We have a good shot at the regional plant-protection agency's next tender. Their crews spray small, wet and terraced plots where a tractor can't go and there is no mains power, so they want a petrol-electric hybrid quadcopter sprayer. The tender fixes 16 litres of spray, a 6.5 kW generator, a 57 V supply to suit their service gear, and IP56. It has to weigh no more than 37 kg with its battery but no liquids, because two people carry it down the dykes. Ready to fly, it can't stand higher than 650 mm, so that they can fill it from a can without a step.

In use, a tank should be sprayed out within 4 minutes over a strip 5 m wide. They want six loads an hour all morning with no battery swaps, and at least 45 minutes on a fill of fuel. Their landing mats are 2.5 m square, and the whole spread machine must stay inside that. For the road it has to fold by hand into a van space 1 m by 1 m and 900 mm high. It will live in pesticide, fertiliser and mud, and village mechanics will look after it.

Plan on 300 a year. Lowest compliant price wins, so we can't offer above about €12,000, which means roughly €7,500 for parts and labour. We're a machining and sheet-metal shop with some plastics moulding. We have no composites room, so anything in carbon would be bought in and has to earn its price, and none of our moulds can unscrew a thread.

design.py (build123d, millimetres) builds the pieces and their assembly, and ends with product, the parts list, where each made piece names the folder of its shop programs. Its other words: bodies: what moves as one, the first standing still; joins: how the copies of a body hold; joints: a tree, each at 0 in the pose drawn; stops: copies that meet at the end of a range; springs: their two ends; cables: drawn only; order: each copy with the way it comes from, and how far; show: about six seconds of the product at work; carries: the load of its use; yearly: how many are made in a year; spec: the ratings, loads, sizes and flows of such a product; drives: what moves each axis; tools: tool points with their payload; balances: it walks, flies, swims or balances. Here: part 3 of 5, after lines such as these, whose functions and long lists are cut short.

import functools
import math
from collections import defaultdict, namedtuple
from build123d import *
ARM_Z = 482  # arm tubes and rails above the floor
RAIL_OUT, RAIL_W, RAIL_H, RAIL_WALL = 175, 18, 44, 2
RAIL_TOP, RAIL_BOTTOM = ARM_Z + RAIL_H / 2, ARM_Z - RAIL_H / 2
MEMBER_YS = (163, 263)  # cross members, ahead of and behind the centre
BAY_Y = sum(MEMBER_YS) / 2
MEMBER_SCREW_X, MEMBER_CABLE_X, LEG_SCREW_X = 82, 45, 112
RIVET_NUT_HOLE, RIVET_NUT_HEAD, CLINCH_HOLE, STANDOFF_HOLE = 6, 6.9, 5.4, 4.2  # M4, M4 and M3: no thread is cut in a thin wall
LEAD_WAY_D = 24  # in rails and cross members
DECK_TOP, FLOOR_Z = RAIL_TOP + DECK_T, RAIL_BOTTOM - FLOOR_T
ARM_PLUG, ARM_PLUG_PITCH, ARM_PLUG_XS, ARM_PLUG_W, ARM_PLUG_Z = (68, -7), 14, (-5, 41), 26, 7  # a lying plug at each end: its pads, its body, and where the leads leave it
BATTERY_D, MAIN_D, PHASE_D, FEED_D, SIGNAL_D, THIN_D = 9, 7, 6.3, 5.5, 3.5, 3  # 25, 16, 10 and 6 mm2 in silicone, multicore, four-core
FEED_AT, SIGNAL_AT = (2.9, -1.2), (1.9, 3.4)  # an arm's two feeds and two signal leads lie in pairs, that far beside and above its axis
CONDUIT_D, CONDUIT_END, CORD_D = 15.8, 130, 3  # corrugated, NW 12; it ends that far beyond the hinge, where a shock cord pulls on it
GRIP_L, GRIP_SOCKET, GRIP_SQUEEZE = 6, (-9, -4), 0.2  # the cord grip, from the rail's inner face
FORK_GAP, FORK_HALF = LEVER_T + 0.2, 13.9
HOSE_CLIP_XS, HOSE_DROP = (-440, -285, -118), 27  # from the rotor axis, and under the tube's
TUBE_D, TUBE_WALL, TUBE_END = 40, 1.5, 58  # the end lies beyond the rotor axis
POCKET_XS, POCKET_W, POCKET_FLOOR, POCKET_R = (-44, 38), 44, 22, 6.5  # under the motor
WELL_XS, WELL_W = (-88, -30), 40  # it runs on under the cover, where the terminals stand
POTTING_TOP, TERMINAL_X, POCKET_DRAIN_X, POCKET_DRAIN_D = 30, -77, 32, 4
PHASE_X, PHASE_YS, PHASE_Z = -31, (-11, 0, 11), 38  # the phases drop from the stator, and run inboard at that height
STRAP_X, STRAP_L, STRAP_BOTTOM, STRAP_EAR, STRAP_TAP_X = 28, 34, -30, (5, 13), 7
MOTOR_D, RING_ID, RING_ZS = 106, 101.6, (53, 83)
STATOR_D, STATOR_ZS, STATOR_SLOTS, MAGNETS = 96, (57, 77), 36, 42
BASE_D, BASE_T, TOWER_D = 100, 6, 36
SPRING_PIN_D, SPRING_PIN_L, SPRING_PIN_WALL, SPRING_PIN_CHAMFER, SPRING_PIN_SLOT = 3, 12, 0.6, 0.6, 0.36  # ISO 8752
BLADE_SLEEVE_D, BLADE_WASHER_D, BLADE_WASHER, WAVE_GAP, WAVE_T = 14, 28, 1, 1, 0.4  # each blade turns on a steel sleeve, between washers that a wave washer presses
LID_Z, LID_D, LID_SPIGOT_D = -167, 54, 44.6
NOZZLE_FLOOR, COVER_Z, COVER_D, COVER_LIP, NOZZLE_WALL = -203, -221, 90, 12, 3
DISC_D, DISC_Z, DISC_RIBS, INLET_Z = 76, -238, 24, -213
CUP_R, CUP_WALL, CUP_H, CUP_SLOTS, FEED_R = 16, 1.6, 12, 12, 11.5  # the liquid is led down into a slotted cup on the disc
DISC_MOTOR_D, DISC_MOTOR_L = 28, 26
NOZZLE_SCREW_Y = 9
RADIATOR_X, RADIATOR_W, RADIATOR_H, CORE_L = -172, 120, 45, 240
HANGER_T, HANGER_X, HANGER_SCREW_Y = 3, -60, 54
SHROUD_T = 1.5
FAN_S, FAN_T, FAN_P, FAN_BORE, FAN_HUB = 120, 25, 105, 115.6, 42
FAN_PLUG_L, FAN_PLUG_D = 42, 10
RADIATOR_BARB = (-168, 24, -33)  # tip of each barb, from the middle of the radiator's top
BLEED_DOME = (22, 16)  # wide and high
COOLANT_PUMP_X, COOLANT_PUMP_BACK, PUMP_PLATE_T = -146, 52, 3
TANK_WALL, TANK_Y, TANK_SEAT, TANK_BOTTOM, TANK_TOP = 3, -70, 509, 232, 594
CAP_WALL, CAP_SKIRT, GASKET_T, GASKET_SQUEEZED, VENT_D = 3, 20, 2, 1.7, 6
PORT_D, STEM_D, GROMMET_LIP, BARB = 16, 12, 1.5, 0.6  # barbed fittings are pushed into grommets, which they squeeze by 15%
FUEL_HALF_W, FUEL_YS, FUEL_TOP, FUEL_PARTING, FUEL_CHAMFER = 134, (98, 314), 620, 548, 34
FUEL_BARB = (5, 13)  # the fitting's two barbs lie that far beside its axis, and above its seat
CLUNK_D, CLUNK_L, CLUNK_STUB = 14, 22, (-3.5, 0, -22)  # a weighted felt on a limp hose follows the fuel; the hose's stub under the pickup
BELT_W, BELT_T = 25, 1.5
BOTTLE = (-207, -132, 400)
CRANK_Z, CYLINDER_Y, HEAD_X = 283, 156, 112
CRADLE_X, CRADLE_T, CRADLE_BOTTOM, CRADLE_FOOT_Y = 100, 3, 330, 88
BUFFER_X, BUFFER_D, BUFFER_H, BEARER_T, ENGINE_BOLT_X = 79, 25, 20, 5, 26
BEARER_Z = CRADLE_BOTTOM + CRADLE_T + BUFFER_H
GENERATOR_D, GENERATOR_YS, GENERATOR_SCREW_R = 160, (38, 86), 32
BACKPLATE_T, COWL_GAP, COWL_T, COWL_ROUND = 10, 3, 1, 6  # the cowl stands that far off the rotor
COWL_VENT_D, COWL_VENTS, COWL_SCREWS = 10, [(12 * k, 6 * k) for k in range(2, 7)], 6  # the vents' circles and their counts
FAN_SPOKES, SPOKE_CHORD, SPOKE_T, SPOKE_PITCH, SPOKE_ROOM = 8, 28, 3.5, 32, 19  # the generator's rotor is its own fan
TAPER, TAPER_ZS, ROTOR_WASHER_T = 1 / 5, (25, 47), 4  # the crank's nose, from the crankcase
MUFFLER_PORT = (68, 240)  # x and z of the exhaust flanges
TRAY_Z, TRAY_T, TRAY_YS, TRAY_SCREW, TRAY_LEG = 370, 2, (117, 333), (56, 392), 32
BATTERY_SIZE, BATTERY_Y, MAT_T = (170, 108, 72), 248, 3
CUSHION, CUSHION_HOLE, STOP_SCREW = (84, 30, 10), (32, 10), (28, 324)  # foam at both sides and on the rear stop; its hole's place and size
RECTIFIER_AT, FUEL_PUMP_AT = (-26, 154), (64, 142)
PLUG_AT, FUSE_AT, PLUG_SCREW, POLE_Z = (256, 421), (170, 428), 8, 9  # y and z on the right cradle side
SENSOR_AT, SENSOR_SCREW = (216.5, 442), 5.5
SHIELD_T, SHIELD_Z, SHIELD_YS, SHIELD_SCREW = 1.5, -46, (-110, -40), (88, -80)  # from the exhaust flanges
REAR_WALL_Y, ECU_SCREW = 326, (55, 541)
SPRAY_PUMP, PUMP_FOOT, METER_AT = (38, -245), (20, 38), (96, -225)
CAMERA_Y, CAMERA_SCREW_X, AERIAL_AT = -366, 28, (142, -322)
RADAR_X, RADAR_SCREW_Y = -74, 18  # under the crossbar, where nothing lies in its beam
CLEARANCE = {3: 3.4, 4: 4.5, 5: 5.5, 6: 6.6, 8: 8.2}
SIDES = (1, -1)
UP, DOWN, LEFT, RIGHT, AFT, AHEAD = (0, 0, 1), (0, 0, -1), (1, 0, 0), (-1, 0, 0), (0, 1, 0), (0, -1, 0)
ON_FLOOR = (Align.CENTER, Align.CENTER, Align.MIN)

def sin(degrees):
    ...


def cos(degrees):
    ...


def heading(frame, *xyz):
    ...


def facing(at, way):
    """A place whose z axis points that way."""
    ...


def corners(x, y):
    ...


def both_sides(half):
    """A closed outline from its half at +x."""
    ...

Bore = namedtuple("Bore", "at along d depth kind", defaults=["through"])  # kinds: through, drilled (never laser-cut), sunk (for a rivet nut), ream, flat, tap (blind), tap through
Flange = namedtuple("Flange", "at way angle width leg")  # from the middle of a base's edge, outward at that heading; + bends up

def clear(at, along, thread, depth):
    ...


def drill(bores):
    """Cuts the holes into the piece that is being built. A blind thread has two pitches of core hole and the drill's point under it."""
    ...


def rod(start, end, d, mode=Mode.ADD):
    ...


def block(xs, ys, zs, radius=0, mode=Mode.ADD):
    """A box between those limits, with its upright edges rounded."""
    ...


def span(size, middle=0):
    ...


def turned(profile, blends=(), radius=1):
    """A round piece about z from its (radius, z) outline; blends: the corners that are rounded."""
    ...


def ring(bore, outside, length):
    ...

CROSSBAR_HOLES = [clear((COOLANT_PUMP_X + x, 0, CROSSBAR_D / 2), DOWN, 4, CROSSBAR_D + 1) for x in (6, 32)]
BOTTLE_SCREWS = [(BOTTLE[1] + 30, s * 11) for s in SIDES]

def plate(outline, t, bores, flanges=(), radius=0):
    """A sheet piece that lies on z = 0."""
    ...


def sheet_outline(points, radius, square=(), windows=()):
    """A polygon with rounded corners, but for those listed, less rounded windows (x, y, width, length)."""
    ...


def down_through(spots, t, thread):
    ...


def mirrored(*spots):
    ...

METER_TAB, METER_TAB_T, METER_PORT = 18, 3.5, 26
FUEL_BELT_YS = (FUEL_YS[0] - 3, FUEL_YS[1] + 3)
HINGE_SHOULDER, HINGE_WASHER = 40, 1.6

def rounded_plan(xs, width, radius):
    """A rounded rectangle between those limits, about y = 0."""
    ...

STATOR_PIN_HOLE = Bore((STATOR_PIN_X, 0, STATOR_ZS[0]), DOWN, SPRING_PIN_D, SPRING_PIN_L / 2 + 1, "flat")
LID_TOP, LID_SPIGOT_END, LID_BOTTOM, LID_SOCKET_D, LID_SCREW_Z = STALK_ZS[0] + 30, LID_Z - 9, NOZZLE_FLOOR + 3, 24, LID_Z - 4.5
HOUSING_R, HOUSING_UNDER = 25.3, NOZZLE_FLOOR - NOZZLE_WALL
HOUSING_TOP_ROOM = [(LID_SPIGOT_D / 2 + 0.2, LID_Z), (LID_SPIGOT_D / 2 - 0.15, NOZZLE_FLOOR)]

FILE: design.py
HOUSING_LOW_ROOM = [(22.9, HOUSING_UNDER), (23.2, COVER_Z - NOZZLE_WALL), (COVER_D / 2 - NOZZLE_WALL - 0.2, COVER_Z - NOZZLE_WALL - 1), (COVER_D / 2 - NOZZLE_WALL, COVER_Z - COVER_LIP)]
HOUSING_CORED = [Bore((0, 0, NOZZLE_FLOOR), DOWN, 9, NOZZLE_WALL + 1)] + [clear((0, s * NOZZLE_SCREW_Y, NOZZLE_FLOOR), DOWN, 3, NOZZLE_WALL + 1) for s in SIDES]
HOUSING_DRILLED = [clear((0, s * HOUSING_R, LID_SCREW_Z), (0, -s, 0), 3, 4) for s in SIDES] + [Bore((-HOUSING_R - 0.9, 0, INLET_Z), LEFT, 6.2, 4.5)]
INLET_NUT_X = -22.4  # on the inside of the wall


def housing_low_room():
    return turned([(0, HOUSING_UNDER), *HOUSING_LOW_ROOM, (0, COVER_Z - COVER_LIP)], HOUSING_LOW_ROOM[:3])


def housing_moulding():
    waist, rim = (HOUSING_R + 1, COVER_Z), COVER_Z - COVER_LIP
    with BuildPart() as housing:
        add(turned([(0, NOZZLE_FLOOR), *HOUSING_TOP_ROOM[::-1], (HOUSING_R, LID_Z), waist, (COVER_D / 2 - 1.5, COVER_Z - 1), (COVER_D / 2 - 0.2, COVER_Z - 2.3), (COVER_D / 2, rim), (0, rim)],
                   [HOUSING_TOP_ROOM[1], waist]))
        add(housing_low_room(), mode=Mode.SUBTRACT)
        drill(HOUSING_CORED)
    return housing.part


def make_nozzle_housing():
    with BuildPart() as housing:
        add(housing_moulding())
        drill(HOUSING_DRILLED)
    return housing.part


DISC_T, DISC_SHAFT_D, DISC_FLATS = 2, 6, 4.2  # two flats drive the disc


def flatted(d, flats):
    with BuildSketch() as section:
        Circle(d / 2)
        Rectangle(d, flats, mode=Mode.INTERSECT)
    return section.sketch


def make_spray_disc():
    with BuildPart() as disc:
        add(turned([(0, 0), (0, -DISC_T - 2), (DISC_D / 2, -DISC_T - 2), (DISC_D / 2, -2), (5.2, -2), (5, 0)], [(5.2, -2)]))
        extrude(flatted(DISC_SHAFT_D + 0.15, DISC_FLATS + 0.15), amount=DISC_T + 2, dir=DOWN, mode=Mode.SUBTRACT)
        with BuildSketch(Plane.XY.offset(-2)):  # the liquid runs out between the ribs
            with PolarLocations(DISC_D / 2 - 9, DISC_RIBS, 180 / DISC_RIBS):
                Rectangle(17, 1.2)
        extrude(amount=1.5)
        with BuildSketch(Plane.XY.offset(-2)):
            Circle(CUP_R + CUP_WALL)
            Circle(CUP_R, mode=Mode.SUBTRACT)
            with PolarLocations(CUP_R, CUP_SLOTS):
                Rectangle(6, 2, mode=Mode.SUBTRACT)
        extrude(amount=CUP_H, taper=0.7)
    return disc.part


# ================================================================ Cooling
OUTER_HANGER_TAPS = [(-STRAP_X + s * STRAP_TAP_X, 0) for s in SIDES]
OUTER_HANGER_HOLES = down_through(OUTER_HANGER_TAPS + [(HANGER_X, s * HANGER_SCREW_Y) for s in SIDES], HANGER_T, 4)
INNER_HANGER_HOLES = down_through([(0, s * HANGER_SCREW_Y) for s in SIDES], HANGER_T, 4) + down_through([(0, 0)], HANGER_T, 6)


def outer_hanger_outline():
    half = [(HANGER_X - 8, RADIATOR_W / 2), (HANGER_X + 8, RADIATOR_W / 2), (HANGER_X + 8, 22), (-13, 9)]
    return sheet_outline([(x, -y) for x, y in half] + half[::-1], 3)


def make_outer_hanger():
    return plate(outer_hanger_outline(), HANGER_T, OUTER_HANGER_HOLES)


def inner_hanger_outline():
    return sheet_outline(both_sides([(12, -RADIATOR_W / 2), (12, RADIATOR_W / 2)]), 3)


def make_inner_hanger():
    return plate(inner_hanger_outline(), HANGER_T, INNER_HANGER_HOLES)


FAN_SCREWS = [(s * FAN_S / 2 + x, y) for s in SIDES for x, y in corners(FAN_P / 2, FAN_P / 2)]
SHROUD_FLANGES = [Flange((0, FAN_S / 2 + 1), 90, -90, CORE_L + 4, FAN_T - SHROUD_T)]
SHROUD_HOLES = down_through(FAN_SCREWS, SHROUD_T, 4) + [Bore((s * FAN_S / 2, 0, SHROUD_T), DOWN, 110, SHROUD_T + 1) for s in SIDES]


def shroud_outline():
    edge = (CORE_L / 2 + 2, FAN_S / 2 + 1)
    return sheet_outline(both_sides([(edge[0], -FAN_S / 2), edge]), 3, square=[edge])


def make_fan_shroud():
    return plate(shroud_outline(), SHROUD_T, SHROUD_HOLES, SHROUD_FLANGES, SHROUD_T)


PUMP_PLATE_SCREWS = [(s * 22.5, COOLANT_PUMP_BACK + 5) for s in SIDES] + [(0, COOLANT_PUMP_BACK - 23)]
RADAR_SCREWS = [(RADAR_X - COOLANT_PUMP_X, s * RADAR_SCREW_Y) for s in SIDES]
PUMP_PLATE_HOLES = down_through([(b.at[0] - COOLANT_PUMP_X, 0) for b in CROSSBAR_HOLES] + PUMP_PLATE_SCREWS + RADAR_SCREWS, PUMP_PLATE_T, 4)


def pump_plate_outline():
    x, y = RADAR_SCREWS[0]
    return sheet_outline([(-4, -9), (42, -9), (x - 8, -y - 7), (x + 10, -y - 7), (x + 10, y + 7), (30, y + 7), (30, 70), (16.5, 70), (16.5, 35.5), (-16.5, 35.5), (-16.5, 70), (-30, 70), (-30, 30), (-4, 14)], 5)


def make_pump_plate():
    return plate(pump_plate_outline(), PUMP_PLATE_T, PUMP_PLATE_HOLES)


# ================================================================ Engine cradle
CRADLE_R = 4
CRADLE_WEB = (CRADLE_BOTTOM + CRADLE_T + CRADLE_R, FLOOR_Z - CRADLE_T - CRADLE_R)  # its flat part, from the floor
CRADLE_TOP_W, CRADLE_FOOT_W, CRADLE_LEG = 124, 32, 26
CRADLE_FLANGES = [Flange((0, CRADLE_WEB[1]), 90, 90, CRADLE_TOP_W, CRADLE_LEG - 4)] + [Flange((s * CRADLE_FOOT_Y, CRADLE_WEB[0]), -90, 90, CRADLE_FOOT_W, CRADLE_LEG) for s in SIDES]
PLUG_SCREWS = [(y - BAY_Y + s * PLUG_SCREW, z) for y, z in (PLUG_AT, FUSE_AT) for s in SIDES] + [(SENSOR_AT[0] - BAY_Y + s * SENSOR_SCREW, SENSOR_AT[1]) for s in SIDES]
CRADLE_HOLES = down_through(mirrored(TRAY_SCREW) + PLUG_SCREWS, CRADLE_T, 4) + [clear((y - BAY_Y, FLOOR_Z, CRADLE_X - MEMBER_SCREW_X), AHEAD, 5, CRADLE_T + 1) for y in MEMBER_YS]
CRADLE_HOLES += [clear((s * CRADLE_FOOT_Y, CRADLE_BOTTOM, CRADLE_X - BUFFER_X), AFT, 6, CRADLE_T + 1) for s in SIDES]


def cradle_outline():
    """x along the machine from the bay's middle, y up; z points inward."""
    low, high = CRADLE_WEB
    ends = [(CRADLE_FOOT_Y - CRADLE_FOOT_W / 2, low), (CRADLE_FOOT_Y + CRADLE_FOOT_W / 2, low), (CRADLE_TOP_W / 2, high)]
    half = [(36, 372), (ends[0][0], low + 12), *ends[:2], (ends[1][0], low + 30), (ends[2][0], high - 12), ends[2]]
    return sheet_outline(both_sides(half), 8, square=ends, windows=[(0, 411, 54, 44)])


def make_cradle_side():
    return plate(cradle_outline(), CRADLE_T, CRADLE_HOLES, CRADLE_FLANGES, CRADLE_R)


BEARER_HOLES = down_through(mirrored((BUFFER_X, 0), (ENGINE_BOLT_X, 0)), BEARER_T, 6)


def bearer_outline():
    return sheet_outline(both_sides([(BUFFER_X + 13, -13), (BUFFER_X + 13, 13)]), 10)


def make_engine_bearer():
    return plate(bearer_outline(), BEARER_T, BEARER_HOLES)


TRAY_HALF = CRADLE_X - CRADLE_T - 2 * TRAY_T
TRAY_FLANGE_L = 2 * TRAY_SCREW[0] + 24
TRAY_FLANGES = [Flange((s * TRAY_HALF, BAY_Y), 90 - s * 90, 90, TRAY_FLANGE_L, TRAY_LEG) for s in SIDES]
RECTIFIER_SCREWS = [(RECTIFIER_AT[0] + s * 45, RECTIFIER_AT[1]) for s in SIDES]
FUEL_PUMP_SCREWS = [(FUEL_PUMP_AT[0], FUEL_PUMP_AT[1] + e) for e in (0, 24)]
BATTERY_FRONT, BATTERY_REAR = span(BATTERY_SIZE[1], BATTERY_Y)
TRAY_NUTS = [Bore((s * (TRAY_HALF + TRAY_T), BAY_Y + e * TRAY_SCREW[0], TRAY_SCREW[1] - TRAY_Z), (s, 0, 0), CLINCH_HOLE, TRAY_T + 1, "drilled") for s in SIDES for e in SIDES]
STOP_NUTS = [Bore((x, y, 0), UP, CLINCH_HOLE, TRAY_T + 1, "drilled") for x, y in mirrored(STOP_SCREW)]
TRAY_HOLES = down_through(RECTIFIER_SCREWS + FUEL_PUMP_SCREWS, TRAY_T, 4) + TRAY_NUTS + STOP_NUTS


def tray_outline():
    ends, edge, tongue = [(TRAY_HALF, y) for y in span(TRAY_FLANGE_L, BAY_Y)], TRAY_HALF - 4, CUSHION[0] / 2
    half = [(edge, TRAY_YS[0]), (edge, ends[0][1]), *ends, (edge, ends[1][1]), (edge, BATTERY_REAR), (tongue, BATTERY_REAR), (tongue, TRAY_YS[1])]
    slots = [(0, y, BELT_W + 6, 4) for y in (BATTERY_FRONT - 2, BATTERY_REAR + 2)]
    return sheet_outline(both_sides(half), 2, square=ends, windows=slots + [(s * 48, BATTERY_Y, 44, 70) for s in SIDES])


def make_power_tray():
    return plate(tray_outline(), TRAY_T, TRAY_HOLES, TRAY_FLANGES, TRAY_T)


STOP_BEND_Y = BATTERY_REAR + CUSHION[2] + 2 * TRAY_T
STOP_FLANGES, STOP_HOLES = [Flange((0, STOP_BEND_Y), -90, 90, CUSHION[0], TRAY_LEG - TRAY_T)], down_through(mirrored(STOP_SCREW), TRAY_T, 4)


def battery_stop_outline():
    corner = (CUSHION[0] / 2, STOP_BEND_Y)
    return sheet_outline(both_sides([corner, (corner[0], TRAY_YS[1])]), 3, square=[corner])


def make_battery_stop():
    """With its two screws out and the strap loose, the battery slides out aft."""
    return plate(battery_stop_outline(), TRAY_T, STOP_HOLES, STOP_FLANGES, TRAY_T)


def battery_mat_outline():
    return rounded_plan(span(BATTERY_SIZE[0]), BATTERY_SIZE[1], 6)


def make_battery_mat():
    return plate(battery_mat_outline(), MAT_T, [])


CUSHION_Z = TRAY_Z + TRAY_T + 2 * TRAY_T + CUSHION[1] / 2
CUSHION_HOLES = [Bore((CUSHION_HOLE[0], 0, CUSHION[2]), DOWN, CUSHION_HOLE[1], CUSHION[2] + 1)]


def cushion_outline():
    return rounded_plan(span(CUSHION[0]), CUSHION[1], 5)


def make_battery_cushion():
    """At the sides its hole hides a tray screw's nut and tip, 7 below the face."""
    return plate(cushion_outline(), CUSHION[2], CUSHION_HOLES)


SHIELD_HOLES = down_through(mirrored(SHIELD_SCREW), SHIELD_T, 4)


def shield_outline():
    return sheet_outline(both_sides([(SHIELD_SCREW[0] + 12, y) for y in SHIELD_YS]), 8)


def make_heat_shield():
    """Bright sheet between the muffler and the generator's magnets."""
    return plate(shield_outline(), SHIELD_T, SHIELD_HOLES)


# ================================================================ Standard parts
# name: standard, thread, length
SCREWS = {f"{kind} screw M{d}x{length}": (standard, d, length) for kind, standard, sizes in (
    ("Cap", "ISO4762", [(3, 8), (3, 25), (4, 10), (4, 12), (4, 16), (4, 25), (4, 35), (5, 12), (5, 14), (5, 16), (5, 20), (5, 35), (5, 40), (6, 8), (6, 10), (6, 16), (8, 25)]),
    ("Button", "ISO7380", [(3, 8), (4, 6), (4, 8), (4, 10), (4, 12), (4, 16), (4, 40), (5, 10), (8, 30)]), ("Set", "ISO4026", [(4, 4), (5, 6)])) for d, length in sizes}
SCREWS |= {f"Tapping screw 2.9x{length}": ("TAPPING", 2.9, length) for length in (6.5, 13)}
HEADS = {"ISO4762": {3: (5.5, 3, 2.5), 4: (7, 4, 3), 5: (8.5, 5, 4), 6: (10, 6, 5), 8: (13, 8, 6)}, "ISO7380": {3: (5.7, 1.65, 2), 4: (7.6, 2.2, 2.5), 5: (9.5, 2.75, 3), 8: (14, 4.4, 5)},
         "ISO4026": {4: (4, 0, 2), 5: (5, 0, 2.5)}, "TAPPING": {2.9: (5.6, 2.4, 2)}}  # across, high, key
NUTS = {4: (7, 3.2, 5), 5: (8, 4.7, 6.2)}  # ISO 10511: across flats, hexagon, over the insert


def socket_head(outline, top, key, depth):
    with BuildPart() as screw:
        add(turned(outline))
        with BuildSketch(Plane.XY.offset(top)):
            RegularPolygon(key / 2, 6, major_radius=False)
        extrude(amount=-depth, mode=Mode.SUBTRACT)
    return screw.part


@functools.cache
def make_screw(name):
    standard, d, length = SCREWS[name]
    across, high, key = HEADS[standard][d]
    head = {"ISO4762": [(across / 2, 0), (across / 2, 0.9 * high), (0.45 * across, high)], "ISO4026": [],
            "ISO7380": [(across / 2, 0), (across / 2, 0.15 * high), (0.45 * across, 0.42 * high), (0.34 * across, 0.78 * high), (0.23 * across, high)],
            "TAPPING": [(across / 2, 0), (across / 2, 0.6 * high), (0.3 * across, high)]}[standard]
    return socket_head([(0, -length), (0.38 * d, -length), (d / 2, 0.12 * d - length), (d / 2, 0), *head, (0, high)], high, key, 0.55 * high or 1.5)


def make_nut(d):
    flats, body, top = NUTS[d]
    with BuildPart() as nut:
        with BuildSketch():
            RegularPolygon(flats / 2, 6, major_radius=False)
        extrude(amount=body)
        rod((0, 0, body), (0, 0, top), 0.9 * flats)
        rod((0, 0, 0), (0, 0, top), d, Mode.SUBTRACT)
    return nut.part


def make_thin_nut():
    with BuildPart() as nut:  # ISO 4035 M6
        with BuildSketch():
            RegularPolygon(5, 6, major_radius=False)
            Circle(3, mode=Mode.SUBTRACT)
        extrude(amount=3)
    return nut.part


def make_rivet_nut():
    """Its small head lies flush in a countersink. Drawn before its neck is upset"""
    r, head = RIVET_NUT_HOLE / 2, RIVET_NUT_HEAD / 2
    return turned([(2, -10.5), (r, -10.5), (r, r - head), (head, 0), (2.35, 0), (2.35, -6), (2, -6)])


def make_spring_pin_pin(length=SPRING_PIN_L):
    with BuildPart() as pin:
        with Locations((0, 0, -length / 2)):
            Cylinder(SPRING_PIN_D / 2, length)
            chamfer(pin.edges().filter_by(GeomType.CIRCLE), SPRING_PIN_CHAMFER, 0.5 * SPRING_PIN_WALL)
            Cylinder(SPRING_PIN_D / 2 - SPRING_PIN_WALL, length, mode=Mode.SUBTRACT)
        with Locations((0, -SPRING_PIN_D / 2, -length / 2)):
            Box(SPRING_PIN_SLOT, SPRING_PIN_D, length, mode=Mode.SUBTRACT)
    return pin.part


def make_clinch_nut():
    return turned([(2, -0.9), (CLINCH_HOLE / 2, -0.9), (CLINCH_HOLE / 2, 0), (3.95, 0), (3.95, 2), (2, 2)])


DISC_SPRING_T, DISC_SPRING_CONE = 0.5, 0.06  # as it is squeezed


def make_disc_spring():
    return turned([(5, 0), (5, DISC_SPRING_T), (2.6, DISC_SPRING_T + DISC_SPRING_CONE), (2.6, DISC_SPRING_CONE)])


def make_wave_washer():
    """As it is fitted: three crests touch the clamp plate, and three troughs the washer under it."""
    inner, outer, rise = BLADE_SLEEVE_D / 2 + 0.5, BLADE_WASHER_D / 2 - 1, WAVE_GAP - WAVE_T
    with BuildPart() as wave:
        for angle in range(0, 121, 15):
            with BuildSketch(Plane.XZ.rotated((0, 0, angle))):
                with Locations((inner, rise * sin(1.5 * angle) ** 2)):
                    Rectangle(outer - inner, WAVE_T, align=Align.MIN)
        loft(ruled=True)
    with BuildPart() as washer:
        with PolarLocations(0, 3):
            add(wave.part)
    return washer.part


def shoulder_screw(d, length, thread, thread_l, head, high, key):
    """ISO 7379; the shoulder seats on z = 0."""
    return socket_head([(0, -thread_l), (thread / 2, -thread_l), (thread / 2, 0), (d / 2 - 0.01, 0), (d / 2 - 0.01, length), (head / 2, length), (head / 2, length + high), (0, length + high)],
                       length + high, key, 0.6 * high)


def make_hinge_pin():
    return shoulder_screw(8, HINGE_SHOULDER, 6, 11, 13, 5.5, 4)


def make_lever_pin():
    return shoulder_screw(6, FORK_HALF + FORK_GAP / 2, 5, 9.5, 10, 4.5, 3)


def barbed(radius, z, length, height=BARB):
    """Outline points of a barb on a stem that points down: its tip, its crest at z, and back to the stem."""
    return [(radius, z - length), (radius + height, z), (radius, z)]


def grommet(hole, bore, wall, lip=GROMMET_LIP):
    """A bush a little larger than its hole; its lip lies on z = 0, and its barb behind the wall."""
    r = hole * 0.51
    return turned([(bore / 2, -wall - 2), *barbed(r, -wall, 2), (r, 0), (hole * 0.68, 0), (hole * 0.68, lip), (bore / 2, lip)])


def make_cord_grip():
    """Each lead is squeezed in a hole of its own, and the conduit's end in the socket behind them."""
    with BuildPart() as grip:
        add(grommet(LEAD_WAY_D, CONDUIT_D, RAIL_WALL))
        rod((0, 0, GRIP_SOCKET[0]), (0, 0, GRIP_L), LEAD_WAY_D - 4)
        rod((0, 0, GRIP_SOCKET[0]), (0, 0, GRIP_SOCKET[1]), CONDUIT_D - GRIP_SQUEEZE, Mode.SUBTRACT)
        for at, d in ((FEED_AT, FEED_D), (SIGNAL_AT, SIGNAL_D)):
            drill([Bore((x, y, GRIP_L), DOWN, d - GRIP_SQUEEZE, GRIP_L - GRIP_SOCKET[1] + 1) for x, y in mirrored(at)])
    return grip.part


def make_nose_post():
    with BuildPart() as post:
        with BuildSketch():
            RegularPolygon(3.5, 6, major_radius=False)
        extrude(amount=RAIL_H)
        drill([Bore((0, 0, 0), UP, 4, 10), Bore((0, 0, RAIL_H), DOWN, 4, 10)])
    return post.part


def make_buffer():
    with BuildPart() as buffer:
        add(turned([(0, 0), (BUFFER_D / 2, 0), (BUFFER_D / 2, 2), (BUFFER_D / 2 - 1, BUFFER_H / 2), (BUFFER_D / 2, BUFFER_H - 2), (BUFFER_D / 2, BUFFER_H), (0, BUFFER_H)]))
        drill([Bore((0, 0, 0), UP, 6, 6), Bore((0, 0, BUFFER_H), DOWN, 6, 6)])
    return buffer.part


def make_hose_clip():
    with BuildPart() as clip:
        with BuildSketch(Plane.YZ):
            Circle(TUBE_D / 2 + 2)
            with Locations((0, -HOSE_DROP)):
                Circle(6.5)
                Circle(SPRAY_D / 2, mode=Mode.SUBTRACT)  # grips the hose
            Circle(TUBE_D / 2, mode=Mode.SUBTRACT)
        extrude(amount=5, both=True)
    return clip.part


def make_pipe_clamp():
    with BuildPart() as clamp:
        with BuildSketch(Plane.YZ):
            Circle(TUBE_D / 2 + 3)
            RectangleRounded(66, 12, 2)
            Rectangle(24, -STRAP_BOTTOM, align=(Align.CENTER, Align.MAX))
            Circle(TUBE_D / 2, mode=Mode.SUBTRACT)
        extrude(amount=11, both=True)
        for x, y in corners(5.5, 28):
            rod((x, y, 6), (x, y, 9), 5.5)  # the heads of its own screws
        drill([Bore((0, 0, STRAP_BOTTOM), UP, 6, 8)])
    return clamp.part


# ================================================================ Bought units
def make_motor_stator():
    """Laminations on their carrier, with a coil on each tooth."""
    low, high = STATOR_ZS
    with BuildPart() as stator:
        with BuildSketch(Plane.XY.offset(low)):
            Circle(37)
            with PolarLocations(STATOR_D / 2 - 6.1, STATOR_SLOTS):
                Rectangle(12, 5)
            with PolarLocations(26.5, 6, 30):
                Circle(5.5, mode=Mode.SUBTRACT)
            Circle(TOWER_D / 2, mode=Mode.SUBTRACT)
        extrude(amount=high - low)
        for z in (low - 3, high):
            add(ring(74.5, 92, 3).moved(Pos(0, 0, z)))  # the coils' ends
        drill([STATOR_PIN_HOLE._replace(along=UP, d=SPRING_PIN_D + 0.1)])
    return stator.part


def make_magnet_ring():
    with BuildPart() as rotor:
        add(ring(RING_ID, MOTOR_D, RING_ZS[1] - RING_ZS[0]).moved(Pos(0, 0, RING_ZS[0])))
        with Locations((0, 0, STATOR_ZS[0])):
            with PolarLocations(RING_ID / 2 - 0.9, MAGNETS):
                Box(2.6, 6, STATOR_ZS[1] - STATOR_ZS[0], align=ON_FLOOR)
    return rotor.part


def make_speed_controller():
    """A potted block, whose feeds and throttle lead leave its underside. Only the phases' three terminals are bare."""
    lug, pitch = PHASE_Z - 2, PHASE_YS[1] - PHASE_YS[0]
    with BuildPart() as esc:
        block((WELL_XS[0] + 0.1, POCKET_XS[1] - 2), span(WELL_W - 0.2), (POCKET_FLOOR, POTTING_TOP), POCKET_R)
        for y in PHASE_YS:
            rod((TERMINAL_X, y, POTTING_TOP), (TERMINAL_X, y, lug), 8)
            add(socket_head([(0, 0), (3.5, 0), (3.5, 3.6), (3.1, 4), (0, 4)], 4, 3, 2.2).moved(Pos(TERMINAL_X, y, lug)))
        for s in SIDES:
            block(span(14, TERMINAL_X + 2), span(1.2, s * pitch / 2), (POTTING_TOP, lug + 6))  # barriers
            rod((12, s * 13, POTTING_TOP + 2), (33, s * 13, POTTING_TOP + 2), 10)  # capacitors
    return esc.part


def make_status_light():
    with BuildPart() as light:
        add(turned([(0, -3), (TUBE_D / 2 - TUBE_WALL - 0.3, -3), (TUBE_D / 2 - TUBE_WALL - 0.3, 0), (19.3, 0), (19.3, 1.6), (0, 1.6)]))
        with Locations((0, 0, 1.6)):
            with PolarLocations(9, 6):
                Box(5, 5, 2, align=ON_FLOOR)
    return light.part


DISC_TOP = DISC_Z + 4


def make_disc_motor():
    with BuildPart() as motor:
        add(turned([(3, 0), (DISC_MOTOR_D / 2, 0), (DISC_MOTOR_D / 2, DISC_MOTOR_L), (0, DISC_MOTOR_L), (0, 18), (3, 18)]))
        drill([Bore((0, s * NOZZLE_SCREW_Y, 0), UP, 3, 6) for s in SIDES])
    return motor.part


def make_disc_shaft():
    shoulder, r = DISC_TOP - NOZZLE_FLOOR, DISC_SHAFT_D / 2 - 0.03
    with BuildPart() as shaft:
        add(turned([(0, 17.9), (r, 17.9), (r, shoulder + 2), (4.2, shoulder + 2), (4.2, shoulder), (2, shoulder), (2, shoulder - 10), (0, shoulder - 10)]))
        extrude(Plane.XY.offset(shoulder) * flatted(2 * r, DISC_FLATS), amount=3, dir=DOWN)
    return shaft.part


def elbow(thread, thread_l, reach, rise, body_d, bore):
    """A swivel elbow: its thread points to -z, and its mouth to +x."""
    with BuildPart() as fitting:
        rod((0, 0, -thread_l), (0, 0, 0), thread)
        with BuildSketch():
            RegularPolygon(body_d / 2, 6, major_radius=False)
        extrude(amount=3)
        rod((0, 0, 3), (0, 0, reach + body_d / 2), body_d - 1)
        rod((0, 0, reach), (rise, 0, reach), body_d - 2)
        rod((0, 0, -thread_l), (0, 0, reach + bore / 2), bore, Mode.SUBTRACT)
        rod((0, 0, reach), (rise, 0, reach), bore - 0.2, Mode.SUBTRACT)
    return fitting.part


INLET_REACH, INLET_RISE, OUTLET_REACH, OUTLET_RISE, FEED_L = 10, 22, 13, 26, 18


STEM_L = 10
STEM_BARB = barbed(STEM_D / 2, -GROMMET_LIP - TANK_WALL - 2, STEM_L - GROMMET_LIP - TANK_WALL - 2)


def make_nozzle_inlet():
    with BuildPart() as inlet:
        add(elbow(6, FEED_L, INLET_REACH, INLET_RISE, 12, 4))
        port = HOUSING_DRILLED[-1].at[0] + FEED_R
        rod((0, 0, -FEED_L), (0, 0, 1 - FEED_L), 6)  # the tube's end is shut, and its port looks down
        rod((0, 0, port), (-4, 0, port), 3.8, Mode.SUBTRACT)
        rod((0, 0, INLET_REACH + 5.5), (0, 0, INLET_REACH + 12), 14)  # the anti-drip valve's cap
    return inlet.part


def make_tank_outlet():
    with BuildPart() as outlet:
        add(elbow(STEM_D, STEM_L, OUTLET_REACH, OUTLET_RISE, 17, 8))
        add(turned([(5, -STEM_L), *STEM_BARB, (5, STEM_BARB[-1][1])]))
    return outlet.part


def plug_stem(hole, wall):
    """Outline of a rubber stem that its hole squeezes by 11%, with a barb behind the wall; its head lies on z = 0."""
    return [(0, -wall - 3), *barbed(hole * 0.56, -wall, 3), (hole * 0.56, 0)]


def make_level_switch():
    return turned([(0, 12), (12, 12), (12, 0), (STEM_D / 2, 0), *STEM_BARB[::-1], (4, -STEM_L), (4, -14), (5.7, -14), (5.7, -30), (4, -30), (4, -40), (0, -40)])


def make_cap_vent():
    return turned([*plug_stem(VENT_D, CAP_WALL), (5.5, 0), (4.5, 2), (0, 2)])


def make_fuel_pickup():
    with BuildPart() as pickup:
        across, high = FUEL_BARB
        add(turned([(0, -STEM_L), *STEM_BARB, (STEM_D / 2, 0), (13, 0), (13, 8), (10, 8), (10, high + 4), (0, high + 4)]))
        rod((3, 0, -104), (3, 0, -STEM_L), 5)  # the sender's probe and the return
        rod(CLUNK_STUB, (*CLUNK_STUB[:2], -STEM_L), 4)
        for x in (-across, across):
            rod((x, 0, high), (x, -16, high), 5)
    return pickup.part


def make_fuel_clunk():
    """It slides to the low side, where 0.15 L cover it in a bank of 15 degrees."""
    r, end = CLUNK_D / 2, CLUNK_L / 2
    return turned([(0, -end), (r - 2, -end), (r, 2 - end), (r, end - 7), (2, end - 5), (2, end), (0, end)])


def strap_band(points):
    """Webbing that lies outside the (y, z) points."""
    with BuildPart() as band:
        with BuildSketch(Plane.YZ):
            Polygon(*points, align=None)
            offset(amount=BELT_T, kind=Kind.ARC)
            Polygon(*points, align=None, mode=Mode.SUBTRACT)
        extrude(amount=BELT_W / 2, both=True)
    return band.part


def make_fuel_strap():
    front, rear = FUEL_BELT_YS[0] + 1, FUEL_BELT_YS[1] - 1
    with BuildPart() as strap:
        add(strap_band([(front, RAIL_TOP - 20), (rear, RAIL_TOP - 20), (rear, FUEL_TOP - FUEL_CHAMFER - 2), (FUEL_YS[1] - FUEL_CHAMFER, FUEL_TOP), (FUEL_YS[0] + FUEL_CHAMFER, FUEL_TOP),
                        (front, FUEL_TOP - FUEL_CHAMFER - 2)]))
        block(span(40), (0, 400), (0, RAIL_TOP - 1), mode=Mode.SUBTRACT)
        for y in FUEL_BELT_YS:
            block(span(BELT_W + 12), span(9, y), (RAIL_TOP - 4, RAIL_TOP))  # toggles under the deck
        block(span(BELT_W + 6), span(30, FUEL_YS[0] + FUEL_CHAMFER + 20), (FUEL_TOP + 1, FUEL_TOP + 7), 3)  # cam buckle
    return strap.part


def make_battery_strap():
    top = TRAY_T + MAT_T + BATTERY_SIZE[2]
    return strap_band([(BATTERY_FRONT, 0), (BATTERY_REAR, 0), (BATTERY_REAR, top), (BATTERY_FRONT, top)])


def case(size, radius=4, taps=(), thread=4, top=False):
    """A boxed unit on z = 0, with tapped holes in its underside or its top."""
    with BuildPart() as unit:
        block(span(size[0]), span(size[1]), (0, size[2]), radius)
        chamfer(unit.edges().group_by(Axis.Z)[0 if top else -1], min(1.5, radius / 3))
        if taps:
            drill([Bore((x, y, size[2] if top else 0), DOWN if top else UP, thread, 9) for x, y in taps])
    return unit.part


AVIONICS = {"Flight controller": ((73, 46, 18), (0, -340)), "Power module": ((54, 38, 14), (-100, -300)), "Bus hub": ((58, 50, 15), (104, -302)),
            "Radio": ((56, 42, 20), (0, -250)), "Satellite receiver": ((46, 30, 12), (0, -386))}  # size and place on the deck


def make_avionics(name):
    size = AVIONICS[name][0]
    with BuildPart() as unit:
        add(case(size))
        for s in SIDES:
            block((s * (size[0] / 2 - 5), s * (size[0] / 2 + 1)), span(size[1] - 14), (3, 9), mode=Mode.SUBTRACT)  # sockets
    return unit.part


RECTIFIER_SIZE, ECU_SIZE, CAMERA_SIZE, RADAR_SIZE = (118, 68, 44), (160, 58, 22), (88, 32, 34), (56, 56, 16)
RADAR_TAPS = [(0, y) for _, y in RADAR_SCREWS]
RECTIFIER_BARBS = [(x, -RECTIFIER_SIZE[1] / 2 - 18, 11) for x in (-16, 46)]  # their tips


def make_rectifier():
    with BuildPart() as unit:
        add(case(RECTIFIER_SIZE, 3, [(x - RECTIFIER_AT[0], 0) for x, _ in RECTIFIER_SCREWS]))
        for x, y, z in RECTIFIER_BARBS:  # the coolant takes its 165 W
            rod((x, -RECTIFIER_SIZE[1] / 2, z), (x, y, z), 10)
    return unit.part


def make_engine_controller():
    with BuildPart() as unit:
        add(case(ECU_SIZE, 6, mirrored((ECU_SCREW[0], 0))))
        rod((0, -ECU_SIZE[1] / 2, 11), (0, -ECU_SIZE[1] / 2 - 8, 11), 16)  # the stop button
    return unit.part


def make_fuel_pump():
    with BuildPart() as unit:
        block(span(34), (-12, 36), (0, 12), 3)
        rod((0, -34, 28), (0, 40, 28), 36)
        for x in (-9, 9):
            rod((x, -46, 28), (x, -34, 28), 6)
        drill([Bore((0, y - FUEL_PUMP_AT[1], 0), UP, 4, 9) for _, y in FUEL_PUMP_SCREWS])
    return unit.part


def make_camera():
    with BuildPart() as unit:
        add(case(CAMERA_SIZE, 8, mirrored((CAMERA_SCREW_X, 0)), top=True))
        for x, d in ((-27, 20), (0, 14), (27, 20)):
            rod((x, 0, 14), (x, -CAMERA_SIZE[1] / 2 - 4, 14), d)
    return unit.part


AERIAL_STUD = 7

def make_aerial():
    with BuildPart() as aerial:
        rod((0, 0, AERIAL_STUD), (0, 0, 0), 6)
        rod((0, 0, 0), (0, 0, -26), 10)
        rod((0, 0, -22), (36, 0, -82), 7)
    return aerial.part


PUMP_PORT_Y, PUMP_PORT_Z, PUSH_IN, SUCTION_D, SPRAY_D = 44, -24, 12, 12, 8  # hoses are pushed that deep into their ports


def push_in_port(y, hose):
    """A port along y whose collet and seal take that hose."""
    inward = -math.copysign(1, y)
    rod((0, 0, PUMP_PORT_Z), (0, y, PUMP_PORT_Z), hose + 7)
    rod((0, y, PUMP_PORT_Z), (0, y + inward * PUSH_IN, PUMP_PORT_Z), hose + 0.1, Mode.SUBTRACT)


def make_spray_pump():
    """Hangs from z = 0 by its feet. It sucks from aft and delivers ahead, on either side of the machine."""
    with BuildPart() as pump:
        for s in SIDES:
            block(span(14, s * PUMP_FOOT[0]), span(2 * PUMP_FOOT[1] + 14), (-4, 0), 5)
        block(span(62), span(60), (-44, -3), 9)
        add(turned([(0, -150), (22, -150), (25, -147), (25, -62), (29, -56), (29, -44), (0, -44)]))
        for x, y in corners(24, 23):
            rod((x, y, -44), (x, y, -47), 6)
        push_in_port(PUMP_PORT_Y, SUCTION_D)
        push_in_port(-PUMP_PORT_Y, SPRAY_D)
        drill([clear((x, y, 0), DOWN, 4, 5) for x, y in corners(*PUMP_FOOT)])
    return pump.part


def make_flow_meter():
    """The liquid passes it from ahead to aft."""
    with BuildPart() as meter:
        block(span(2 * METER_TAB + 10), span(20), (-METER_TAB_T, 0), 5)
        add(turned([(0, -36), (11, -36), (13, -34), (13, -3), (0, -3)]))
        for s in SIDES:
            push_in_port(s * METER_PORT, SPRAY_D)
        drill([clear((s * METER_TAB, 0, 0), DOWN, 4, METER_TAB_T + 1) for s in SIDES])
    return meter.part


COOLANT_PUMP_L, COOLANT_INLET_Z, COOLANT_OUTLET = 78, 40, (0, 34, 13)


def make_coolant_pump():
    with BuildPart() as pump:
        add(turned([(0, -COOLANT_PUMP_L), (23, -COOLANT_PUMP_L), (25, 2 - COOLANT_PUMP_L), (25, -16), (28, -14), (28, 0), (16, 0), (16, 22), (5, 22), (5, COOLANT_INLET_Z), (0, COOLANT_INLET_Z)]))
        rod((0, 0, COOLANT_OUTLET[2]), COOLANT_OUTLET, 10)
        rod((0, 12, 22), (0, 12, 34), 6)  # from the expansion bottle
        drill([Bore((x, y - COOLANT_PUMP_BACK, 0), DOWN, 4, 9) for x, y in PUMP_PLATE_SCREWS])
    return pump.part


BOTTLE_H = 112


def make_expansion_bottle():
    with BuildPart() as bottle:
        block(span(44), span(44), (0, BOTTLE_H), 12)
        chamfer(bottle.edges().group_by(Axis.Z)[-1], 5)
        rod((0, 0, BOTTLE_H), (0, 0, BOTTLE_H + 10), 26)
        rod((0, 0, -14), (0, 0, 0), 8)
        wall = -RAIL_OUT - BOTTLE[0]
        block((18, wall), span(20), span(36, ARM_Z - BOTTLE[2]))
        block((wall - 4, wall), (-10, 38), span(36, ARM_Z - BOTTLE[2]))
        block(span(39), span(39), (3, BOTTLE_H - 6), 10, Mode.SUBTRACT)
        drill([clear((wall - 4, y - BOTTLE[1], ARM_Z + z - BOTTLE[2]), LEFT, 4, 5) for y, z in BOTTLE_SCREWS])
    return bottle.part


def make_pressure_cap():
    with BuildPart() as cap:
        add(turned([(13, -8), (17, -8), (17, -2), (21, 0), (21, 6), (17, 9), (0, 9), (0, 0), (13, 0)]))
        with BuildSketch(Plane.XY.offset(3)):
            SlotOverall(52, 16, rotation=90)
        extrude(amount=3)
    return cap.part


RADIATOR_TAPS = [(x - RADIATOR_X, s * HANGER_SCREW_Y) for x in (HANGER_X, RADIATOR_X) for s in SIDES]


def make_radiator():
    """Hangs from z = 0; the barbs point to -x."""
    half = CORE_L / 2
    with BuildPart() as radiator:
        block(span(CORE_L + 4), span(RADIATOR_W), (-RADIATOR_H, 0), 2)
        block((-half - 24, -half), span(RADIATOR_W - 8), (-RADIATOR_H, 6), 6)
        for s in SIDES:  # the air gathers in these two domes, and leaves by their bleed screws
            block((-half - 24, -half), span(BLEED_DOME[0], s * (RADIATOR_W - 8 - BLEED_DOME[0]) / 2), (0, BLEED_DOME[1]), 6)
            add(socket_head([(0, 0), (4, 0), (4, 2.5), (3.5, 3), (0, 3)], 3, 3, 2).moved(Pos(-half - 12, s * (RADIATOR_W - 8 - BLEED_DOME[0]) / 2, BLEED_DOME[1])))
        block((half, half + 10), span(RADIATOR_W - 4), (-RADIATOR_H, 0), 4)
        block(span(CORE_L - 6), span(RADIATOR_W - 24), (-7, 1), mode=Mode.SUBTRACT)
        with Locations((0, 0, -RADIATOR_H / 2)):
            with GridLocations(0, 8.5, 1, 11):  # air passes between the flat tubes
                Box(CORE_L - 12, 5, RADIATOR_H + 2, mode=Mode.SUBTRACT)
        for y in span(2 * HANGER_SCREW_Y):  # the screws of its top frame; the hangers' stand at the other corners and halfway along
            add(socket_head([(0, 0), (2.8, 0), (2.5, 0.7), (1.3, 1.6), (0, 1.6)], 1.6, 2, 1).moved(Pos(3 - half, y, 0)))
        for s in SIDES:
            rod((-half - 24, s * RADIATOR_BARB[1], RADIATOR_BARB[2]), (RADIATOR_BARB[0], s * RADIATOR_BARB[1], RADIATOR_BARB[2]), 10)
        drill([Bore((x, y, 0), DOWN, 4, 10) for x, y in RADIATOR_TAPS] + [Bore((x, y, -RADIATOR_H), UP, 4, 10) for x, y in FAN_SCREWS])
    return radiator.part


def make_hose_clamp():
    """With the end of the hose under it."""
    with BuildPart() as clamp:
        add(ring(10, 16, 16))
        rod((10, -7, 8), (10, 7, 8), 7)
    return clamp.part


FAN_STRUT = 3.4


def make_fan_frame():
    with BuildPart() as frame:
        for zs in ((0, 4), (FAN_T - 4, FAN_T)):
            block(span(FAN_S), span(FAN_S), zs, 6)
        rod((0, 0, 0), (0, 0, FAN_T), FAN_S - 0.4)
        rod((0, 0, 0), (0, 0, FAN_T), FAN_BORE, Mode.SUBTRACT)
        for x, y in corners(FAN_P / 2, FAN_P / 2):
            rod((x, y, 0), (x, y, FAN_T), 9)
        rod((0, 0, 0), (0, 0, FAN_STRUT), FAN_HUB)
        rod((0, 0, 0), (0, 0, 18), 8)
        block(span(FAN_BORE + 1), span(4.4), (0, FAN_STRUT))
        block(span(4.4), span(FAN_BORE + 1), (0, FAN_STRUT))
        drill([Bore((x, y, 0), UP, 4.3, FAN_T + 1) for x, y in corners(FAN_P / 2, FAN_P / 2)])
    return frame.part


def make_fan_rotor():
    low, high = FAN_STRUT + 0.4, FAN_T - 0.5
    with BuildPart() as blade:
        for r, lean, half in ((FAN_HUB / 2 - 3, 48, 11), (FAN_BORE / 2 - 5, 28, 18)):
            with BuildSketch(Plane((r, 0, (low + high) / 2), (0, cos(lean), sin(lean)), LEFT)):
                Rectangle(2 * half, 1.4)
        loft()
    with BuildPart() as rotor:
        add(turned([(4.05, low), (FAN_HUB / 2, low), (FAN_HUB / 2, high), (0, high), (0, 18.1), (4.05, 18.1)]))
        with PolarLocations(0, 7):
            add(blade.part)
    return rotor.part


GUARD_T = 1.2


def make_fan_guard():
    with BuildPart() as guard:
        with BuildSketch():
            for r in range(57, 10, -9):
                Circle(r)
                Circle(r - 1.4, mode=Mode.SUBTRACT)
            for turn in (45, -45):
                Rectangle(FAN_P * math.sqrt(2), 2, rotation=turn)
            with Locations(*corners(FAN_P / 2, FAN_P / 2)):
                Circle(4.5)
                Circle(CLEARANCE[4] / 2, mode=Mode.SUBTRACT)
        extrude(amount=-GUARD_T)
    return guard.part


def make_fan_plug():
    """Both halves, mated; x runs along the leads."""
    with BuildPart() as plug:
        rod((-FAN_PLUG_L / 2, 0, 0), (FAN_PLUG_L / 2, 0, 0), FAN_PLUG_D)
    return plug.part


def make_arm_plug():
    """Both halves, mated, from the board half's solder pins."""
    with BuildPart() as plug:
        with BuildSketch(Plane.YZ.offset(ARM_PLUG_XS[0])):
            RectangleRounded(ARM_PLUG_W, 2 * ARM_PLUG_Z, 3, align=(Align.CENTER, Align.MIN))
        extrude(amount=ARM_PLUG_XS[1] - ARM_PLUG_XS[0])
        block(span(20, ARM_PLUG_XS[1] - 16), span(7), (2 * ARM_PLUG_Z, 2 * ARM_PLUG_Z + 3), 1)  # its latch
    return plug.part


PLUG_SIZE, FUSE_SIZE, SENSOR_SIZE = (56, 34, 18), (70, 22, 18), (20, 30, 18)


def make_battery_sensor():
    """From its screws. The battery's plus lead passes through it, between fuse and plug."""
    lead, (length, high, deep) = SENSOR_AT[1] - PLUG_AT[1] - POLE_Z, SENSOR_SIZE
    with BuildPart() as sensor:
        block(span(length), (-6, high - 6), (0, deep), 2)
        rod((-length, lead, deep / 2), (length, lead, deep / 2), BATTERY_D + 1, Mode.SUBTRACT)
        drill([Bore((x, y, 0), UP, 4, 9) for x, y in mirrored((SENSOR_SCREW, 0))])
    return sensor.part


def make_battery_plug():
    return case(PLUG_SIZE, 4, mirrored((PLUG_SCREW, 0)))


def make_battery_fuse():
    return case(FUSE_SIZE, 4, mirrored((PLUG_SCREW, 0)))


# The power set's coordinates: the crank's axis is y, and the cylinders' axis x
CRANKCASE_D, CRANKCASE_YS, CRANK_D = 86, (GENERATOR_YS[1] + BACKPLATE_T + 2 - CYLINDER_Y, 60), 20
ENGINE_BOLTS = [(x, y + BAY_Y - CYLINDER_Y) for x, y in corners(ENGINE_BOLT_X, CRADLE_FOOT_Y)]
GENERATOR_SCREWS = [(GENERATOR_SCREW_R * cos(a), GENERATOR_SCREW_R * sin(a)) for a in range(45, 360, 90)]
MUFFLER_SCREWS = corners(MUFFLER_PORT[0], 24)
INTAKE_END, INTAKE_Z, INTAKE_D = 172, 22, 36
GENERATOR_FRONT = GENERATOR_YS[0] - CYLINDER_Y


def make_engine():
    top, port = BEARER_Z - CRANK_Z, MUFFLER_PORT[1] - CRANK_Z
    with BuildPart() as engine:
        rod((0, CRANKCASE_YS[0], 0), (0, CRANKCASE_YS[1], 0), CRANKCASE_D)
        rod((-HEAD_X, 0, 0), (HEAD_X, 0, 0), 64)
        for s in SIDES:
            rod((s * 96, 0, 0), (s * HEAD_X, 0, 0), 76)  # water jackets
            block(span(30, s * MUFFLER_PORT[0]), span(36), (port, -20), 6)
            block(span(30, s * MUFFLER_PORT[0]), span(62), (port, port + 10), 8)
            block(span(12, s * ENGINE_BOLT_X), (ENGINE_BOLTS[1][1], ENGINE_BOLTS[0][1]), (24, 44))
        for x, y in ENGINE_BOLTS:
            rod((x, y, 24), (x, y, top), 18)
        rod((0, 40, INTAKE_Z), (0, INTAKE_END, INTAKE_Z), INTAKE_D)
        block(span(58), (84, 128), span(52, INTAKE_Z - 6), 5)  # throttle body with its injector
        block((29, 62), (92, 120), span(34, 6), 3)  # throttle servo
        rod((0, CRANKCASE_YS[0] - 1, 0), (0, 40, 0), CRANK_D + 0.06, Mode.SUBTRACT)
        drill([Bore((x, y, top), DOWN, 6, 12) for x, y in ENGINE_BOLTS] + [Bore((x, CRANKCASE_YS[0], z), AFT, 5, 12) for x, z in GENERATOR_SCREWS]
              + [Bore((x, y, port), UP, 5, 9) for x, y in MUFFLER_SCREWS])
    return engine.part


def taper_r(z):
    return (CRANK_D - (z - TAPER_ZS[0]) * TAPER) / 2


CRANK_NOSE = CRANKCASE_YS[0] - TAPER_ZS[1]


def make_crankshaft():
    with BuildPart() as crank:
        rod((0, 39.9, 0), (0, CRANKCASE_YS[0], 0), CRANK_D)
        add(turned([(0, 0), (CRANK_D / 2, 0), *((taper_r(z), z) for z in TAPER_ZS), (0, TAPER_ZS[1])]).moved(facing((0, CRANKCASE_YS[0], 0), AHEAD)))
        block(span(4), (CRANK_NOSE + 4, CRANK_NOSE + 16), (0, 10.5))  # key
        drill([Bore((0, CRANK_NOSE, 0), AFT, 8, 25)])
    return crank.part


HEAD_BARB, HEAD_BARB_Z = 56, 12


def make_cylinder_head():
    """Stands on z = 0; the hose barbs point to +x and -x."""
    with BuildPart() as head:
        add(turned([(0, 0), (38, 0), (38, 16), (32, 24), (14, 26), (12, 30), (0, 30)]))
        with PolarLocations(33, 6, 30):
            Cylinder(6.5, 21, align=ON_FLOOR)
        rod((-HEAD_BARB, 0, HEAD_BARB_Z), (HEAD_BARB, 0, HEAD_BARB_Z), 10)
        rod((0, 0, 30), (0, 0, 46), 17)  # spark plug and its cap
        rod((0, 0, 39), (0, 44, 39), 12)
    return head.part


GENERATOR_L, COWL_R = CRANKCASE_YS[0] - GENERATOR_FRONT, GENERATOR_D / 2 + COWL_GAP
COWL_TOP, ROTOR_SEAT = GENERATOR_L + COWL_GAP, TAPER_ZS[1] + 1
COWL_HOLES = [clear(((COWL_R + COWL_T) * cos(a), (COWL_R + COWL_T) * sin(a), BACKPLATE_T / 2), (-cos(a), -sin(a), 0), 4, COWL_T + 1) for a in range(0, 360, 360 // COWL_SCREWS)]
COWL_TAPS = [Bore(Vector(b.at) + Vector(b.along) * (COWL_T + 0.1), b.along, 4, 8) for b in COWL_HOLES]
COWL_VENT_HOLES = [Bore((r * cos(360 * k / n), r * sin(360 * k / n), COWL_TOP + COWL_T), DOWN, COWL_VENT_D, COWL_T + 1) for r, n in COWL_VENTS for k in range(n)]
TERMINALS = (-10, 62, 12)  # the phases' block behind the backplate: its middle in x, its top above the crank, its depth


def make_generator_stator():
    """Along z from the crankcase's face. Its spoked backplate carries the cowl."""
    with BuildPart() as stator:
        add(turned([(CRANK_D / 2 + 2, 0), (43, 0), (43, 14), (52, 14), (52, 38), (39, 38), (39, 10), (CRANK_D / 2 + 2, 10)]))
        with Locations((0, 0, 14)):
            with PolarLocations(61, 24):
                Box(20, 10, 24, align=ON_FLOOR)
        add(ring(2 * COWL_R - 10, 2 * COWL_R - 0.2, BACKPLATE_T))
        with PolarLocations(COWL_R - 2, COWL_SCREWS):
            Box(COWL_R - 43, 9, BACKPLATE_T, align=(Align.MAX, Align.CENTER, Align.MIN))
        block(span(30, TERMINALS[0]), (44, TERMINALS[1]), (-TERMINALS[2], 4), 2)
        block(span(30, TERMINALS[0]), (38, 50), (0, 4))
        drill([clear((x, y, 10), DOWN, 5, 11) for x, y in GENERATOR_SCREWS] + COWL_TAPS)
    return stator.part


def make_generator_rotor():
    """Its screw's 20 kN draw it onto the taper, which then holds 98 N m. At 7000 rpm its pitched spokes blow 50 L/s aft through the stator, which runs 60 K warm on its 635 W."""
    r, top, hub = GENERATOR_D / 2, GENERATOR_L, TAPER_ZS[0] + 1
    with BuildPart() as rotor:
        add(turned([(taper_r(hub), hub), (18, hub), (22, top - SPOKE_ROOM), (22, top), (13, top), (13, ROTOR_SEAT), (taper_r(ROTOR_SEAT), ROTOR_SEAT)]))
        add(turned([(r - 8, BACKPLATE_T + 2), (r, BACKPLATE_T + 2), (r, top - 4), (r - 4, top), (r - 8, top)]))
        with Locations((0, 0, top - SPOKE_ROOM / 2)):
            with PolarLocations(45, FAN_SPOKES):
                Box(56, SPOKE_CHORD, SPOKE_T, rotation=(-SPOKE_PITCH, 0, 0))
        block(span(4.04), (0, 10.8), (hub - 1, ROTOR_SEAT + 1), mode=Mode.SUBTRACT)  # keyway
    return rotor.part


def make_generator_cowl():
    """Keeps hands, hoses and the spray tank off the rotor. The air comes in by the 95 cm2 of its face, and leaves through the backplate."""
    corner = (COWL_R, COWL_TOP)
    with BuildPart() as cowl:
        add(turned([(0, 0), (COWL_R + COWL_T, 0), (COWL_R + COWL_T, COWL_TOP + COWL_T), (0, COWL_TOP + COWL_T)], [(COWL_R + COWL_T, COWL_TOP + COWL_T)], COWL_ROUND + COWL_T))
        add(turned([(0, 0), (COWL_R, 0), corner, (0, COWL_TOP)], [corner], COWL_ROUND), mode=Mode.SUBTRACT)
        rod((0, 0, COWL_TOP), (0, 0, COWL_TOP + COWL_T), COWL_VENT_D, Mode.SUBTRACT)
        drill(COWL_HOLES + COWL_VENT_HOLES)
    return cowl.part


def make_muffler():
    """Hangs from its flanges on z = 0."""
    with BuildPart() as muffler:
        block(span(200), (-104, 48), (-108, -52), 10)
        block(span(190), (-99, 43), (-106.5, -53.5), 8, Mode.SUBTRACT)
        for s in SIDES:
            block(span(30, s * MUFFLER_PORT[0]), span(62), (-4, 0), 8)
            rod((s * MUFFLER_PORT[0], 0, -4), (s * MUFFLER_PORT[0], 0, -53), 28)
        rod((56, 47, -70), (56, 82, -70), 24)
        rod((56, 82, -86), (56, 82, 6), 38)  # tail silencer
        rod((56, 82, -87), (56, 82, -78), 22, Mode.SUBTRACT)  # the gas leaves downward
        for x, y in mirrored(SHIELD_SCREW):
            rod((x, y, -57), (x, y, SHIELD_Z), 9)
        drill([clear((x, y, 0), DOWN, 5, 5) for x, y in MUFFLER_SCREWS] + [Bore((x, y, SHIELD_Z), DOWN, 4, 8) for x, y in mirrored(SHIELD_SCREW)])
        for x, y in MUFFLER_SCREWS:
            rod((x, y, -107), (x, y, -53), 16)
            rod((x, y, -109), (x, y, -48), 12, Mode.SUBTRACT)  # sleeves for the key
    return muffler.part


def make_air_filter():
    return turned([(INTAKE_D / 2, -14), (INTAKE_D / 2 + 4, -14), (INTAKE_D / 2 + 4, 0), (38, 0), (38, 6), (35, 6), (29, 42), (31, 42), (31, 48), (0, 48), (0, 44), (INTAKE_D / 2, 44)])


# ================================================================ Where each copy goes, in the order of assembly
# Every machine screw without a lock nut goes into metal with medium thread-locker. Those that pass across a bare tube (legs, crossbar) are shear pins, and their nuts are only snug.
PLACES, BODIES, ORDER, JOINS, JOINTS, DRIVES, STOPS, SPRINGS = defaultdict(list), defaultdict(list, frame=[]), [], [], [], [], [], []
HOME = Location()


def xyz(v):
    return [round(c, 4) + 0.0 for c in v]


def copy(piece, place, body="frame"):
    PLACES[piece].append(place)
    BODIES[body].append(f"{piece}-{len(PLACES[piece])}")
    return BODIES[body][-1]


def step(names, way, travel, steps=ORDER, **words):
    steps.append({"put": names, "from": xyz(way), "travel": travel, **words})


def put(piece, place, way=UP, travel=60, body="frame", steps=ORDER, join=None, **words):
    """Places one copy; join: another copy, and how this one is held to it."""
    name = copy(piece, place, body)
    step([name], way, travel, steps, **words)
    if join:
        JOINS.append([name, *join])
    return name


def put_group(name, steps, way, travel, into=ORDER):
    into.append({"group": name, "steps": steps})
    step(["@" + name], way, travel, into)


def put_in_holes(piece, frame, bores, host, how="press", body="frame", steps=ORDER):
    """A nut or a grommet in each hole, its z axis out of the hole's mouth."""
    places = [frame * facing(b.at, -Vector(b.along)) for b in bores]
    return [put(piece, place, heading(place, *UP), 12, body, steps, (host, how)) for place in places]


def fasten(screw, frame, bores, body="frame", steps=ORDER, lift=0):
    """A screw in each hole, its head lift above the hole's mouth."""
    batches = defaultdict(list)
    for b in bores:
        place = frame * facing(Vector(b.at) - Vector(b.along) * lift, -Vector(b.along))
        batches[tuple(xyz(heading(place, *UP)))].append(copy(screw, place, body))
    for way, names in batches.items():
        step(names, way, SCREWS[screw][2] + 2, steps)
    return sum(batches.values(), [])


def bolt(screw, frame, bores, grip, body="frame", steps=ORDER):
    """Screws with lock nuts."""
    fasten(screw, frame, bores, body, steps)
    for b in bores:
        place = frame * facing(Vector(b.at) + Vector(b.along) * grip, b.along)
        put(f"Lock nut M{SCREWS[screw][1]}", place, heading(place, *UP), 12, body, steps)


def put_hose_clamp(frame, tip, way, screw_side, host, body="frame", steps=ORDER):
    """On a barb that points that way."""
    put("Hose clamp", frame * Plane(tip, x_dir=screw_side, z_dir=-Vector(way)).location, heading(frame, *way), 20, body, steps, (host, "clamp"))


def from_below(spots):
    return [Bore((x, y, 0), UP, 0, 0) for x, y in spots]


def from_above(spots, z):
    return [Bore((x, y, z), DOWN, 0, 0) for x, y in spots]


def hinge(name, on, at, axis, **words):
    JOINTS.append({"name": name, "type": "hinge", "on": on, "moves": name, "at": xyz(at), "axis": xyz(axis), **words})


def motor(name, on, frame, axis, fixed, moving, rated, peak, rpm):
    hinge(name, on, frame.position, heading(frame, *axis))
    DRIVES.append({"joint": name, "by": [fixed, moving], "rated": rated, "peak": peak, "speed": 6 * rpm, "brake": False})


FLOOR, DECK = Pos(0, 0, FLOOR_Z), Pos(0, 0, RAIL_TOP)
ENGINE = Pos(0, CYLINDER_Y, CRANK_Z)
